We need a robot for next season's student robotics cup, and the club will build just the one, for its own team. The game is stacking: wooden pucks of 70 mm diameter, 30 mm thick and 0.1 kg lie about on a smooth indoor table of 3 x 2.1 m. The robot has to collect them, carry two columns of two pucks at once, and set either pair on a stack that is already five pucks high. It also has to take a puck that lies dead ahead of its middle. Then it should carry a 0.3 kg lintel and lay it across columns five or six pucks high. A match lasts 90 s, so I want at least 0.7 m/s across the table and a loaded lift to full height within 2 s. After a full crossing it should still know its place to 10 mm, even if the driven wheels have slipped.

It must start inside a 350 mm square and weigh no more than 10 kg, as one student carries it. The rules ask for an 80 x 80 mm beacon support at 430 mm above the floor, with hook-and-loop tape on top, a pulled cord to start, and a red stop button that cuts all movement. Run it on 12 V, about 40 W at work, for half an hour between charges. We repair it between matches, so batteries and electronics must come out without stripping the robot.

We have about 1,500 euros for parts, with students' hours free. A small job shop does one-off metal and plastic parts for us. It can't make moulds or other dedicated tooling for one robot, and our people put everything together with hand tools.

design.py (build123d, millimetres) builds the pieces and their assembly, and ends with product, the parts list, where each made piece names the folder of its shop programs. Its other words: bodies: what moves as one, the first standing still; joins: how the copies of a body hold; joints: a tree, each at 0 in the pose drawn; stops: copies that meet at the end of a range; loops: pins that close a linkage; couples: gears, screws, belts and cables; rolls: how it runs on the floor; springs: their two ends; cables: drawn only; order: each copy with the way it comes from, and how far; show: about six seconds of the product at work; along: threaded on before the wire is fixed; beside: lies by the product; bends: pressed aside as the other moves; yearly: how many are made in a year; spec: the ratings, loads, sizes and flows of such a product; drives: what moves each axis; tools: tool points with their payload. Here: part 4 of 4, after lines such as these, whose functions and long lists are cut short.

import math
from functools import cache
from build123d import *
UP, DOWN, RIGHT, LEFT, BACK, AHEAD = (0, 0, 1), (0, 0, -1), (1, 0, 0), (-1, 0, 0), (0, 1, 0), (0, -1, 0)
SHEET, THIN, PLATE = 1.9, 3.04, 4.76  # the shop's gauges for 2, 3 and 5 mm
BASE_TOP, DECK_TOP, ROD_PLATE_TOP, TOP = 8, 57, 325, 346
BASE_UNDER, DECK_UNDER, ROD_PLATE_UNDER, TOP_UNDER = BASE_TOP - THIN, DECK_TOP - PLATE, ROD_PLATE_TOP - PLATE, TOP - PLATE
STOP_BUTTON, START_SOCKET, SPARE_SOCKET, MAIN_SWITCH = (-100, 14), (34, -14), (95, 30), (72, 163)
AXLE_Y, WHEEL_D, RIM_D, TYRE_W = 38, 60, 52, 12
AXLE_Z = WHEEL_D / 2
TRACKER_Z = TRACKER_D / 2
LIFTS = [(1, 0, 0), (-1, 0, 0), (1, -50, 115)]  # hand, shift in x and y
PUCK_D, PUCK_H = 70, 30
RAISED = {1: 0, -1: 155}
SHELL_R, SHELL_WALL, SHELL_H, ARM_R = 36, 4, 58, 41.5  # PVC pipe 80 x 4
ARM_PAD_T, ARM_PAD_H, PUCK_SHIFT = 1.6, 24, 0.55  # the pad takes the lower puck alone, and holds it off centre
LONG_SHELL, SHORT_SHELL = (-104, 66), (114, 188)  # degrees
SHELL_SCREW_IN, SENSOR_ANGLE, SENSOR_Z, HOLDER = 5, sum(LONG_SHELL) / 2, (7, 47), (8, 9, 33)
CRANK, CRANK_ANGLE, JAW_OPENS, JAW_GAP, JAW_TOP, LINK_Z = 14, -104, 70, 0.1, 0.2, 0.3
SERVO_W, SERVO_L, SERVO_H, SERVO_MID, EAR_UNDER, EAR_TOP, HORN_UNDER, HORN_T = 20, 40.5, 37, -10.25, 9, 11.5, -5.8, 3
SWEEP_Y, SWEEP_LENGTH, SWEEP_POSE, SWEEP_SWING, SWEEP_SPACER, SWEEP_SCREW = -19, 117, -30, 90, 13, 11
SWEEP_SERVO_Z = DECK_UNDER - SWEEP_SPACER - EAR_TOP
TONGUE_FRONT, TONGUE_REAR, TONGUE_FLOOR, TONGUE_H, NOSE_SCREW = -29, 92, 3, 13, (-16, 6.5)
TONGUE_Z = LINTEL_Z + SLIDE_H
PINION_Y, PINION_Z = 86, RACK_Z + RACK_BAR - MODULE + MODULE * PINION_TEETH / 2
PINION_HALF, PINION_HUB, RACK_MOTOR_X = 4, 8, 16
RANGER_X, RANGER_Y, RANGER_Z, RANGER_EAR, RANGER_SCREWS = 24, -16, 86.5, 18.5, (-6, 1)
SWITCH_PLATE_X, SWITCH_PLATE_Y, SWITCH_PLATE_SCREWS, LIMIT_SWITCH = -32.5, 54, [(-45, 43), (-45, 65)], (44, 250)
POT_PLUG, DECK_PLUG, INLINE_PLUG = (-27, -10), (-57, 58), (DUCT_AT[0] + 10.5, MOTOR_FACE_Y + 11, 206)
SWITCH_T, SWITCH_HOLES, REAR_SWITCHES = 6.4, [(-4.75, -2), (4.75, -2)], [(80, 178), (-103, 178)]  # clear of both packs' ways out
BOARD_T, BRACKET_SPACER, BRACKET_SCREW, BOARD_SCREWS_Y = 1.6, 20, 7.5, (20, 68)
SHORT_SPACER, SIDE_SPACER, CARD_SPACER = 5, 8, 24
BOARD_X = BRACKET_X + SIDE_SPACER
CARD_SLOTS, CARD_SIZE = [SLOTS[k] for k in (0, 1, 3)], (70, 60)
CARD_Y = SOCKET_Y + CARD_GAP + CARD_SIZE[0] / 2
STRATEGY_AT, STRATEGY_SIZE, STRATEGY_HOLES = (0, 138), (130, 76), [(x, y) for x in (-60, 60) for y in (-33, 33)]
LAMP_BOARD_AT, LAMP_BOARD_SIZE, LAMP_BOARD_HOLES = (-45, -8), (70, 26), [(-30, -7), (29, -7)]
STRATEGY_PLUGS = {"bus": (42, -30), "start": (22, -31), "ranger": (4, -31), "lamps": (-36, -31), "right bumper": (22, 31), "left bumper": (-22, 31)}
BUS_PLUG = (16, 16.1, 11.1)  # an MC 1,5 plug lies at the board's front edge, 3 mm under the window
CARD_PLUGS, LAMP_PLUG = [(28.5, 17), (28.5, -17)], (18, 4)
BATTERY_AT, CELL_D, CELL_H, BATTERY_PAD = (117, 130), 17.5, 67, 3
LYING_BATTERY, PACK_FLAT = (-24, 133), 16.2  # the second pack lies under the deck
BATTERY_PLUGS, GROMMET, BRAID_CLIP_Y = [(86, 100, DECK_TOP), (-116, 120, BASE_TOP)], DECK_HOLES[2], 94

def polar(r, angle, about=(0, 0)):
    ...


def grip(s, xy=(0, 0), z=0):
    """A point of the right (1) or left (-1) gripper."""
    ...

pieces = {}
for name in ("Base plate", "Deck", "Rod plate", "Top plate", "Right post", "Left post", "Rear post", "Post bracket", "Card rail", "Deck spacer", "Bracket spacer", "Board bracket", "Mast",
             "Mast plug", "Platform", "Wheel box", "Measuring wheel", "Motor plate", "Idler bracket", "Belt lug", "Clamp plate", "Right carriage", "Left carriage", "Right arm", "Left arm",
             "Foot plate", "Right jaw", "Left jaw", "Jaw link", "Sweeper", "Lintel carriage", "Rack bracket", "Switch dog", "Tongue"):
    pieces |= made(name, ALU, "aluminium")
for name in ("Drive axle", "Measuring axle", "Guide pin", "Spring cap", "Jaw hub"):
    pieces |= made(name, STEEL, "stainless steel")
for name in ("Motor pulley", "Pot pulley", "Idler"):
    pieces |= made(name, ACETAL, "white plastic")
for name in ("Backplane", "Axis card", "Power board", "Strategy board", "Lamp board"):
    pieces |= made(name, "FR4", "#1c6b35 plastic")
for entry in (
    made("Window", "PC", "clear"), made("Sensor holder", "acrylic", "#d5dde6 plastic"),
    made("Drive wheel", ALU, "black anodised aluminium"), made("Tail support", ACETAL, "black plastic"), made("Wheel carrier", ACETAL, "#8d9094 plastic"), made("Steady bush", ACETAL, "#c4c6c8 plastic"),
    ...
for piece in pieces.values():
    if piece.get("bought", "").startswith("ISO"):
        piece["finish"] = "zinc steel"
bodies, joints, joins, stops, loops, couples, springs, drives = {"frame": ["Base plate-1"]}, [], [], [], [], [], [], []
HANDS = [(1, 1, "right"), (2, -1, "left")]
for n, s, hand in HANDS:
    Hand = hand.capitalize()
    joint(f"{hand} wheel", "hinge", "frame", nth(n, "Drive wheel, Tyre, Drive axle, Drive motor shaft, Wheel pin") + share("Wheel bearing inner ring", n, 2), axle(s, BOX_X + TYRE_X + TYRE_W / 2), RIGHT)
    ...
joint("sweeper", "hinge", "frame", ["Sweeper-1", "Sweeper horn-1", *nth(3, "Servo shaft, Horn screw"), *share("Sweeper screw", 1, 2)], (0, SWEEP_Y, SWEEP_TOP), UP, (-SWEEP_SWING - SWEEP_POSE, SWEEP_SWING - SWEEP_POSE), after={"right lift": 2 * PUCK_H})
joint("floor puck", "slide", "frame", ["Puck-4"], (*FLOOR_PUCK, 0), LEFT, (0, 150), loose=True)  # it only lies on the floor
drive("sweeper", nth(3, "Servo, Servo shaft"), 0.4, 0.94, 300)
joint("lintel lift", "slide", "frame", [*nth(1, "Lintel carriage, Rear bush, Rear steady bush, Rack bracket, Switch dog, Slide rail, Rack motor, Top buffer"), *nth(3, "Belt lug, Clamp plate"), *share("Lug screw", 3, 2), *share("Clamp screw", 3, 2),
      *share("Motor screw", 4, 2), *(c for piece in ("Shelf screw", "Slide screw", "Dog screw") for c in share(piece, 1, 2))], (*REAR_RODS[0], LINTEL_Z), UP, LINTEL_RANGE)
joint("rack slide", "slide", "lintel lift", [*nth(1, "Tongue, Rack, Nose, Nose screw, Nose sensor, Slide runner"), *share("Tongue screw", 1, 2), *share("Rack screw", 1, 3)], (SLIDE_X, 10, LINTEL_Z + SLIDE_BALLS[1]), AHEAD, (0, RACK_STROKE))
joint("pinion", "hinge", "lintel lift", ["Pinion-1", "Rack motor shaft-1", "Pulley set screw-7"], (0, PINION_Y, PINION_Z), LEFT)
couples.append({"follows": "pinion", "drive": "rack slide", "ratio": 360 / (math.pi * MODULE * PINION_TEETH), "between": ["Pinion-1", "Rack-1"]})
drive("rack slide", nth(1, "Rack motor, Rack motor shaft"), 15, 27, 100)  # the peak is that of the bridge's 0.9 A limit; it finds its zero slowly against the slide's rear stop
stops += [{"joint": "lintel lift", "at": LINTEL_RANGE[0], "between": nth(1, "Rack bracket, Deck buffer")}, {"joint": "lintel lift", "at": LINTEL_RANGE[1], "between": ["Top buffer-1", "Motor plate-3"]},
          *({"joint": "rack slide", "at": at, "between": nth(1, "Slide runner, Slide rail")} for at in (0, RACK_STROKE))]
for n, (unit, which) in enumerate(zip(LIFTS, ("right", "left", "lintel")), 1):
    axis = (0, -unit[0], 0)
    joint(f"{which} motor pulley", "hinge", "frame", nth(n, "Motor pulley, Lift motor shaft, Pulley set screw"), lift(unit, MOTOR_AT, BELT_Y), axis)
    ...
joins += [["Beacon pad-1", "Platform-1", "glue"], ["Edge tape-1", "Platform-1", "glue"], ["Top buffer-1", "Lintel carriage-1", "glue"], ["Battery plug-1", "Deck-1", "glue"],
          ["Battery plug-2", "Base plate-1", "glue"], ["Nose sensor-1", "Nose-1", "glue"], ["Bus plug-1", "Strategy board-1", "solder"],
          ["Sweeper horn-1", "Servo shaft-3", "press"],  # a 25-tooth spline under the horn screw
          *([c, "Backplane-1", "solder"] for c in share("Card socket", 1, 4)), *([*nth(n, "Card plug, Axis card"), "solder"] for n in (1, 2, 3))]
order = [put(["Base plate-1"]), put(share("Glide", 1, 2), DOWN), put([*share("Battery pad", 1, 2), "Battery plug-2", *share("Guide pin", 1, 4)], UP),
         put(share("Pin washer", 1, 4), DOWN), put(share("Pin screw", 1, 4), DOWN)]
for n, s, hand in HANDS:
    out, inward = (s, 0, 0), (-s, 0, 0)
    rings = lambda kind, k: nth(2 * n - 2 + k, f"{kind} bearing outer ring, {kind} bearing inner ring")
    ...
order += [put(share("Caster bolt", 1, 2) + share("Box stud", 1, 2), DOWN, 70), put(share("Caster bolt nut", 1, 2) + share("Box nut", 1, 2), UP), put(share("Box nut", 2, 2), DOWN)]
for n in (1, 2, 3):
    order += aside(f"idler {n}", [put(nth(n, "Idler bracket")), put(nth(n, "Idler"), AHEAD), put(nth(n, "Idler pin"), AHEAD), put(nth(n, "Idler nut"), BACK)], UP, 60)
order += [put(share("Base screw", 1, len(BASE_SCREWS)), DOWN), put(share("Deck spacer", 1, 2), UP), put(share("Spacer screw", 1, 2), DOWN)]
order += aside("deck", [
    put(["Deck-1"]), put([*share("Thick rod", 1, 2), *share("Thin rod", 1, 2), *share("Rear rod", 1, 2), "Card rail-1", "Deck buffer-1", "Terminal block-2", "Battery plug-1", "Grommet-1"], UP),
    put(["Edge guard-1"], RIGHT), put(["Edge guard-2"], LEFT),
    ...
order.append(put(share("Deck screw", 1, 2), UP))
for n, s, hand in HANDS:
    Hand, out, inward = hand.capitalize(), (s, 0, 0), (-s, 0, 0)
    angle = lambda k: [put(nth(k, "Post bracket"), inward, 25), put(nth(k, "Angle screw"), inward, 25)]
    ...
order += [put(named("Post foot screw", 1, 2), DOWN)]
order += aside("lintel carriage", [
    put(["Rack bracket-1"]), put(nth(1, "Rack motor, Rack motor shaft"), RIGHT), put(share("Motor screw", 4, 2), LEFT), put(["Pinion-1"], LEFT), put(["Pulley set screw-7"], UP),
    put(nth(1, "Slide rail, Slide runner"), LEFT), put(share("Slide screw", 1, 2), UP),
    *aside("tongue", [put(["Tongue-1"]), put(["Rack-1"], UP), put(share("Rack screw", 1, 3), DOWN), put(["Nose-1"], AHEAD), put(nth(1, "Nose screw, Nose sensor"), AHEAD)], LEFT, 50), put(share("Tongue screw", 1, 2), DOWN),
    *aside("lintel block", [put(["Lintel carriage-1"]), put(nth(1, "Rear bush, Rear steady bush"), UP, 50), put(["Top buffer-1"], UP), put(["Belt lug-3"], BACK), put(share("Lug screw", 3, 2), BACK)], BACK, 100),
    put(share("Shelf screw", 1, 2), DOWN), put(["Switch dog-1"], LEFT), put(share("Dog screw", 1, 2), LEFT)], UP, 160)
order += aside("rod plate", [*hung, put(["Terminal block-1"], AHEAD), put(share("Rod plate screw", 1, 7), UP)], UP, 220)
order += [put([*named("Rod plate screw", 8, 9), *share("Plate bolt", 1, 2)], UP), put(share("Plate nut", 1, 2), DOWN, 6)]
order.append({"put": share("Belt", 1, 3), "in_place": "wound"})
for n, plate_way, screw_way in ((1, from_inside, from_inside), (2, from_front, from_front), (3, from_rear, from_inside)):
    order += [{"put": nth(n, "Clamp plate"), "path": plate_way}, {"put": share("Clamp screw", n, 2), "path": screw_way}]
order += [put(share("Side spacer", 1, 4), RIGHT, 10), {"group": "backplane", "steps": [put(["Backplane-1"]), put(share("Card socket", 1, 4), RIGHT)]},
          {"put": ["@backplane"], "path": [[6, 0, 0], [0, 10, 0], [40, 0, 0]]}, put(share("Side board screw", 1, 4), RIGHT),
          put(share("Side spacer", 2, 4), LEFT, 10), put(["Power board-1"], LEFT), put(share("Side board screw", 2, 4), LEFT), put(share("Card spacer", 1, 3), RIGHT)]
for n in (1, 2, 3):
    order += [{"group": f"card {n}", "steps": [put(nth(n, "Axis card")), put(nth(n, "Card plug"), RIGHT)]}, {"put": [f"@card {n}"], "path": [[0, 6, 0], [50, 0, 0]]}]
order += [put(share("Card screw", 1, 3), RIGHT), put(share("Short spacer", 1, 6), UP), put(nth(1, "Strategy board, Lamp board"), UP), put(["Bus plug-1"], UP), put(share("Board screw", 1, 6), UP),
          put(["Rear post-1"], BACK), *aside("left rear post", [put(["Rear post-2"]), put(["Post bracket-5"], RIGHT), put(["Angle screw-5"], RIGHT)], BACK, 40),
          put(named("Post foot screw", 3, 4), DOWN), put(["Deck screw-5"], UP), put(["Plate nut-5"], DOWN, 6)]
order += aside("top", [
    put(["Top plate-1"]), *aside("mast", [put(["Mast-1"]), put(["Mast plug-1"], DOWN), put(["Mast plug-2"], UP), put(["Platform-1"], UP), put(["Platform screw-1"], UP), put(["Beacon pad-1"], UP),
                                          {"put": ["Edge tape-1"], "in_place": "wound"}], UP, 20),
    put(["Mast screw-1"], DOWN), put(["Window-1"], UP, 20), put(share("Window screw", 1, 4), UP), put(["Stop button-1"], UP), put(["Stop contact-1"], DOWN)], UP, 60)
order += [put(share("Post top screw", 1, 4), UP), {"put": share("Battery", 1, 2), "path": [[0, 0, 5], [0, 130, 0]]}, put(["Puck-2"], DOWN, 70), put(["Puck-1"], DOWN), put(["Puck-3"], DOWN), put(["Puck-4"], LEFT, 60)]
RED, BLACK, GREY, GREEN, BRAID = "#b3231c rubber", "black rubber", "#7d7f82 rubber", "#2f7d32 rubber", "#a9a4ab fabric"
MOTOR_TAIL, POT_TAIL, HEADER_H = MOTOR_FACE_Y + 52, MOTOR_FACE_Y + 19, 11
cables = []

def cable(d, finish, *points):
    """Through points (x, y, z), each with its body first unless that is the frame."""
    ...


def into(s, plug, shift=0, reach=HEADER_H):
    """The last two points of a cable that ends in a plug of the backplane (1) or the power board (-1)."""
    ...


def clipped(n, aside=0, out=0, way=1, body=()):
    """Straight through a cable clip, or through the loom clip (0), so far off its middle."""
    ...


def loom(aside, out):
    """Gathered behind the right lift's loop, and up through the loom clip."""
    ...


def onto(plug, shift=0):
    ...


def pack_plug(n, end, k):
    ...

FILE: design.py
for finish, k in ((RED, 1.3), (BLACK, -1.3)):
    cable(2.4, finish, (124, 88 + k, 77), (126, 87 + k, 82), (135, 78 + k, 86), (141 + k, 64 + k, 86), (139 + k, 64 + k, 66), (128, 73 + k, 62 + k), (106, 75, 66 + k), (90 + 2 * k, 79 + k, 63), pack_plug(0, -1, k))
    cable(2.4, finish, pack_plug(0, 1, k), (84 + 2 * k, 124, 66), (74 + k, 140, 70), *((GROMMET[0] + k, GROMMET[1] - 1.2, z) for z in (62, 55, 48)), (66 + k, 134, 44), (46, 92, 46 + k), (16, 77, 46 + k), (-58, 76, 46 + k),
          (-72 + k, 71, 48 + k), (-75 + k, 71, 58), (-88 + k, 74, 92), (-94 + k, 72, 112 + k), *into(-1, "right battery", 2 * k))
    cable(2.4, finish, (LYING_BATTERY[0] - CELL_H, 150 + k, 28), (-104, 152 + k, 24 - k), (-114 + 2 * k, 146, 15), pack_plug(1, 1, k))
    cable(2.4, finish, pack_plug(1, -1, k), (-116 + 2 * k, 96, 18), (-112 + k, 82, 50), (-110 + k, 74, 78), (-106 + k, 52, 94 + k), (-97 + k, 42, 106 + k), *into(-1, "left battery", 2 * k))
    cable(1.8, finish, (STOP_BUTTON[0] + 4 * k, STOP_BUTTON[1], TOP_UNDER - 43), (STOP_BUTTON[0] + 2 * k, 20, 286), (-102 + k, 44, 266), *clipped(7, 0, k), (-103 + k, 61, 224), (-98 + k, 76, 228 + k), *into(-1, "stop", 2 * k))
    cable(1.6, finish, (MAIN_SWITCH[0], MAIN_SWITCH[1] + 2.35 + 1.8 * k, ROD_PLATE_UNDER - 14), (66, 168 + k, 300), (50, 170 + k, 308), (40, 168 + k, 324), (30, 177 + k, 327), (0, 180 + k, 326.2), (-62, 180 + k, 326.5), (-78, 170, 326 + k),
          (-96, 124, 290 + k), (-98, 96, 256 + k), *into(-1, "main switch", 2 * k))
    x, y = INLINE_PLUG[0] + 9.75 + 2.7 * k, INLINE_PLUG[1]
    cable(1.6, finish, (57 + k, MOTOR_TAIL, 300), (60 + k, 76, 292), (66 + k, 58, 268), (x, y + 4, 244), (x, y, INLINE_PLUG[2] + 21))
    cable(1.6, finish, (x, y, INLINE_PLUG[2]), (x + 2, y + 2, 190), (84, 36, 172 + 2 * k), *into(1, "lift motors", 5 + 2 * k))
    cable(1.6, finish, (-57 + k, MOTOR_TAIL, 300), (-58 + k, 76, 292), (-56 + k, 58, 268), (-51 + k, 34, 252), (-50 + k, 33, 200), (-50 + k, 33, 118), (-53 + k, 46, 98), *((DECK_PLUG[0], DECK_PLUG[1] + 3.8 * k, DECK_TOP + z) for z in (28, 20)))
    cable(1.6, finish, (DECK_PLUG[0] - 5, DECK_PLUG[1] + 2 * k, DECK_TOP + 8), (-70, 52 + k, 62), (-71.5, 49 + k, 53), (-62, 48 + k, 48.5), (0, 48 + k, 48.5), (62, 48 + k, 48.5), (72, 46.5 + k, 52), (78, 46.5 + k, 72),
          *loom(-7.4 + 0.3 * k, -3.4 - 0.7 * k), (102, 46, 146 + k), *into(1, "lift motors", -5 + 2 * k)[1:])
    cable(1.6, finish, (7 + k, MOTOR_TAIL + LIFTS[2][2], 300), (16, 186, 296 + k), (34, 174, 292 + k), (64, 136, 294 + k), (80, 66, 296 + k), (88, 42, 322 + k), *into(1, "lintel motors", 5 + 2 * k))
    cable(1.6, GREEN if k > 0 else BLACK, ("lintel lift", RACK_MOTOR_X + 60, PINION_Y + 3 * k, PINION_Z), ("lintel lift", 84, PINION_Y + 1.5 * k, PINION_Z - 8), (85, 86 + k, 166), (94, 86 + k, 148), (102, 86 + k, 166),
          (102, 80 + k, 236), (105, 58 + k, 258), *clipped(6, k, 1.2), (96, 44 + k, 300), *into(1, "lintel motors", -5 + 2 * k))
cable(7, BLACK, *into(-1, "feed")[::-1], (-96, 52, 196), (-105, 52, 172), *clipped(8), (-101, 54, 126), (-88, 60, 92), (-76, 60, 64), (-72, 60, 47), (-56, 60, 41), (0, 60, 41), (56, 59, 41), (73, 56, 48), (77, 56, 66),
      *loom(-4.5, 3.5), (93, 50, 160), (92, 43, 188), *into(1, "feed"))
for n, s, hand in HANDS:
    cable(4.5, BLACK, (s * 6, AXLE_Y + 13, AXLE_Z), (s * 6, 60 - 3 * s, 28), (22, 66.5 - 2.5 * s, 26), (58, 66 - 2.5 * s, 30), (73, 65.5 - 2.5 * s, 44), (76, 65.5 - 2.5 * s, 62),
          *loom(4 - 1.9 * s, 3.8 + 1.7 * s), (96 - 2 * s, 61 - 2 * s, 180), (93 - 2 * s, 53 - 2 * s, 220), (95, 43, 236 - 5 * s), *into(1, "wheel motors", -5 * s)[1:])
    cable(2.5, GREY, (s * 4, AXLE_Y + 12, AXLE_Z - 5), (s * 3, 64 - 2 * s, 18), (20, 74 - 1.4 * s, 15), (60, 74 - 1.4 * s, 20), (73 + 1.5 * s, 72, 40), (77 + 1.5 * s, 72, 60),
          *loom(6.8 - 0.8 * s, -3.5 - 1.3 * s), (103 + 1.5 * s, 66, 190), (105 + 1.5 * s, 64, 226), *into(1, "wheel sensors", 2 - 2 * s, 0))
    across = [(-119, 50, 70), (-106, 62, 68), (-86, 67, 64), (-76, 66.5, 54), (-72, 66.5, 49.5), (-60, 66, 48), (0, 60, 48), (60, 52, 48), (71, 51, 49), (77, 50.5, 56), (86, 51, 70), *loom(-0.5, -7.5)] if s < 0 else [(120, 50, 70), (112, 60, 88), *clipped(0, 3, -7)]
    cable(3, GREY, (f"{hand} float", s * 125, AXLE_Y + 6, TRACKER_Z + 9), (f"{hand} float", s * 125, AXLE_Y + 5, 56), *across, (107, 62 + 2 * s, 146), (104, 59 + 2 * s, 170), (104, 58.5 + 2 * s, 210), *into(1, "wheel sensors", -8 + 2 * s, 0))
    (x, y), plug = REAR_SWITCHES[n - 1], [a + b for a, b in zip(STRATEGY_AT, STRATEGY_PLUGS[f"{hand} bumper"])]
    cable(2, GREY, (x, y - 8, DECK_UNDER - 3), (x - 4 * s, 163, 49.5), *([(-20, 158, 49.5), (58, 154, 46)] if s < 0 else []), *((GROMMET[0] + 1.1 * s, GROMMET[1] + 1.6, z) for z in (48, 55, 62)),
          (80 + 1.1 * s, 156, 80), (86 + 1.1 * s, 156, 110), (86 + 1.1 * s, 156, 284), (66, 150 + 1.1 * s, 312), (40, 154 + 1.1 * s, 316), (plug[0] + 4, plug[1] - 3, 320), (*plug, ROD_PLATE_TOP + SHORT_SPACER))
    jaw, carriage = (lambda xy, z: (f"{hand} jaw", *grip(s, xy, z))), (lambda xy, z: (f"{hand} lift", *grip(s, xy, z)))
    lower, upper = (z + JAW_TOP - PLATE - SHELL_H for z in SENSOR_Z)
    cable(1.2, GREY, jaw(polar(43, SENSOR_ANGLE + 3), lower), *(jaw(polar(41.2, SENSOR_ANGLE + 9), z) for z in (lower + 5, upper - 5)), jaw(polar(43, SENSOR_ANGLE + 3), upper))
    # The sensors' lead passes inboard of the hub, in a bow that the opening jaw takes up, and under the foot plate
    cable(1.2, GREY, jaw(polar(43, SENSOR_ANGLE + 3), upper), *(jaw(polar(41.2, a), -6.2) for a in (-4, 12, 28, 44, 58)), jaw((16, 45), -6.2),
          *(carriage((x, y), z) for x, y, z in ((6, 49, -6.2), (2, 56, -6.2), (6, 62, -6.8), (12, 67, -7.5), (12.5, 75, -7.5), (14, 80, -6), (17, 82, 1), (18, 79, 34), (5, 70, 45))))
    sleeve = [carriage((0, 66), 45), carriage((2, 74), 45), carriage((7 if s > 0 else 10, 79.5), 37), *clipped(n, way=s, body=[f"{hand} lift"])]
    if s > 0:
        cable(6.5, BRAID, *sleeve, (83, 8, 66), (76, 21, 60), (69, 34, 65), (63, 42, 82), (63, 40, 100), (89, 20, 133), (107, 9, 154), (123, 6, 161), *clipped(3, way=-1), (151, 32, 156), (145, 90, 128), (143, 130, 118),
              (142, 156, 134), (BOARD_X + BOARD_T, CARD_Y + CARD_PLUGS[0][0], CARD_SLOTS[2] + CARD_PLUGS[0][1]))
    else:
        cable(6.5, BRAID, *sleeve, (-79, 3, 221), (-77, 9, 188), (-79, 22, 141), (-80, 44, 124), (-80, 68, 146), (-80, 88, 270), (-72, BRAID_CLIP_Y, 306), *clipped(5), (0, BRAID_CLIP_Y, 312), *clipped(4),
              (84, 94, 312), (110, 88, 296), (116, 85, 262), (115, 80, 200), (110, 68, 178), *into(1, "lift sensors", 6, 0)[1:])
cable(6, BRAID, (0, SWEEP_Y - 12, SWEEP_SERVO_Z + SERVO_H - 3), (0, -37, 66), (-3, -32, 76), (-14, -16, 85), (-28, -4, 90), (-40, 13, 98), (-52, 21, 114), (-53, 24, 160), (-53, 24, 240), (-50, 29, 256), (-42, 60, 280), (-36, 82, 302),
      (40, 85, 304), (76, 78, 308), (100, 62, 305), *into(1, "lintel sensors", -6, 0))
cable(2.5, GREY, (33, POT_TAIL, 281), (36, 42, 272), (46, 28, 254), (46, 23, 200), (46, 23, 118), (46, 34, 103), (54, 49, 96), (68, 50, 92), (84, 47, 90), *loom(-1.5, -3), (106, 57, 150), *into(1, "lift sensors", 0, 0))
cable(2.5, GREY, (-33, POT_TAIL, 281), (-24, 42, 284), (-13, 30, 296), (-12, 8, 301), (-18, 1, 302), (POT_PLUG[0] + 3, POT_PLUG[1] + 5, 302))
cable(2.5, GREY, (POT_PLUG[0], POT_PLUG[1] + 5, 310), (-22, 3, 311), (-12, 8, 311), (-9, 28, 306), (-14, 40, 278), (-30, 31, 262), (-44, 26, 250), (-46, 23, 200), (-46, 23, 118), (-48, 27, 100), (-50, 17, 70), (-48, 16, 50), (-34, 21, 47), (0, 22, 47), (34, 21, 47), (48, 16, 50), (50, 19, 66), (50, 38, 76), (60, 50, 81), (74, 47, 83), (86, 46, 84),
      *loom(-4, -5), (107, 55, 148), *into(1, "lift sensors", -6, 0))
cable(2.5, GREY, (-17, POT_TAIL + LIFTS[2][2], 281), (-8, 158, 278), (50, 150, 282), (80, 100, 290), (92, 70, 314), *into(1, "lintel sensors", 6, 0))
cable(2, GREY, (SWITCH_PLATE_X + 3, LIMIT_SWITCH[0] - 8, LIMIT_SWITCH[1]), (-25, 38, 255), (-14, 50, 276), (-6, 58, 302), (40, 78, 316), (90, 58, 316), *into(1, "lintel sensors", 2, 0))
cable(2.5, GREY, ("lintel lift", RACK_MOTOR_X + 56, PINION_Y - 12, PINION_Z), ("lintel lift", 78, 72, PINION_Z - 1), ("lintel lift", 84, 81, PINION_Z - 8), (85, 82, 166), (94, 82, 148), (103, 82, 166), (105, 76, 234), (108, 57, 258),
      *clipped(6, 0, -1.2), (106, 51, 296), (108, 52, 309), *into(1, "lintel sensors", -1, 0)[1:])
sliding, lifting = (lambda *p: ("rack slide", *p)), (lambda *p: ("lintel lift", *p))
cable(1.2, GREY, sliding(-9, -46, 202), sliding(-6, -40, 200), sliding(3, -33, 198.5), *(sliding(7.2, y, 198.5) for y in (-26, 15, 48, 56)), lifting(13, 68, 197), lifting(20, 58, 194), lifting(19, 24, 190),
      lifting(19, 17, 186), lifting(18, 26, 182), lifting(18, 62, 184), lifting(22, 71, 204), lifting(40, 72, 214), lifting(RACK_MOTOR_X + 54, PINION_Y - 12, PINION_Z - 2))
bus_x, bus_y = STRATEGY_AT[0] + STRATEGY_PLUGS["bus"][0], STRATEGY_AT[1] - STRATEGY_SIZE[1] / 2 + 6.5 - BUS_PLUG[1]
cable(4, BLACK, *into(1, "bus", reach=8)[::-1], (80, 70, 332), (56, 72, 335), (bus_x + 2, bus_y - 10, 335.6), (bus_x, bus_y, 335.6))
cable(2.5, GREY, (*START_SOCKET, ROD_PLATE_TOP - 24), (24, -12, 296), (8, 0, 302), (6, 34, 314), (20, 66, 326), (22, 88, 335), *onto("start"))
cable(2.5, GREEN, (RANGER_X - 13, RANGER_Y - 3.5, RANGER_Z), (8, -10, 82), (24, 14, 74), (44, 26, 92), (54, 28, 120), (54, 28, 200), (54, 28, 244), (44, 46, 262), (22, 56, 298), (8, 70, 326), (4, 88, 335), *onto("ranger"))
for finish, k in ((RED, 1.2), (BLACK, -1.2)):
    cable(2.2, finish, (LAMP_BOARD_AT[0] + LAMP_PLUG[0] + 2 * k, LAMP_BOARD_AT[1] + LAMP_PLUG[1], ROD_PLATE_TOP + SHORT_SPACER + BOARD_T), (-26 + k, -16, 337), (-38, -30 + k, 334), (-66, -30 + k, 332), (-86 + k, -16, 332), (-76 + k, 30, 332), (-44 + k, 84, 335), *onto("lamps", 2 * k))

product = {
    "name": "Puck-stacking competition robot",
    "yearly": 1,
    "pieces": pieces, "bodies": bodies, "joins": joins, "joints": joints, "stops": stops, "loops": loops, "couples": couples, "springs": springs, "drives": drives, "cables": cables, "order": order,
    "rolls": {"along": list(AHEAD), "wheels": [[f"{hand} {wheel}", f"{tyre}-{n}"] for n, _, hand in HANDS for wheel, tyre in (("wheel", "Tyre"), ("measuring wheel", "Measuring tyre"), ("caster", "Caster ball"))]},
    "beside": ["Puck-4"],
    "bends": [["Switch lever-1", "Switch dog-1"]],
    "tools": [*({"on": f"Arm shell-{n}", "at": list(grip(s, polar(SHELL_R, sum(SHORT_SHELL) / 2), -PLATE - SHELL_H + ARM_PAD_H)), "payload_kg": 0.2} for n, s, _ in HANDS),
              {"on": "Tongue-1", "at": [-19, TONGUE_FRONT + 10, TONGUE_Z + TONGUE_H], "payload_kg": 0.3}],  # a lintel's weight; the tongue has only a nose to push it with and no holder
    "show": [{"move": {"roll": 120, "right lift": 120}, "seconds": 1.1}, {"move": {"left lift": PUCK_H - RAISED[-1], "lintel lift": -70}, "seconds": 1},
             {"move": {"left jaw": 50, "rack slide": 80}, "seconds": 0.8}, {"move": {"left jaw": 0, "left lift": 0, "rack slide": 0}, "seconds": 1},
             {"move": {"sweeper": -2 * SWEEP_POSE, "right jaw": 50}, "seconds": 0.6}, {"move": {"sweeper": 0, "right jaw": 0}, "seconds": 0.6},
             {"move": {"roll": 0, "right lift": 0, "lintel lift": 0}, "seconds": 1.1}],
    "spec": {"grams": 7500, "volts": 12, "watts": 40, "run_hours": 0.5},
}
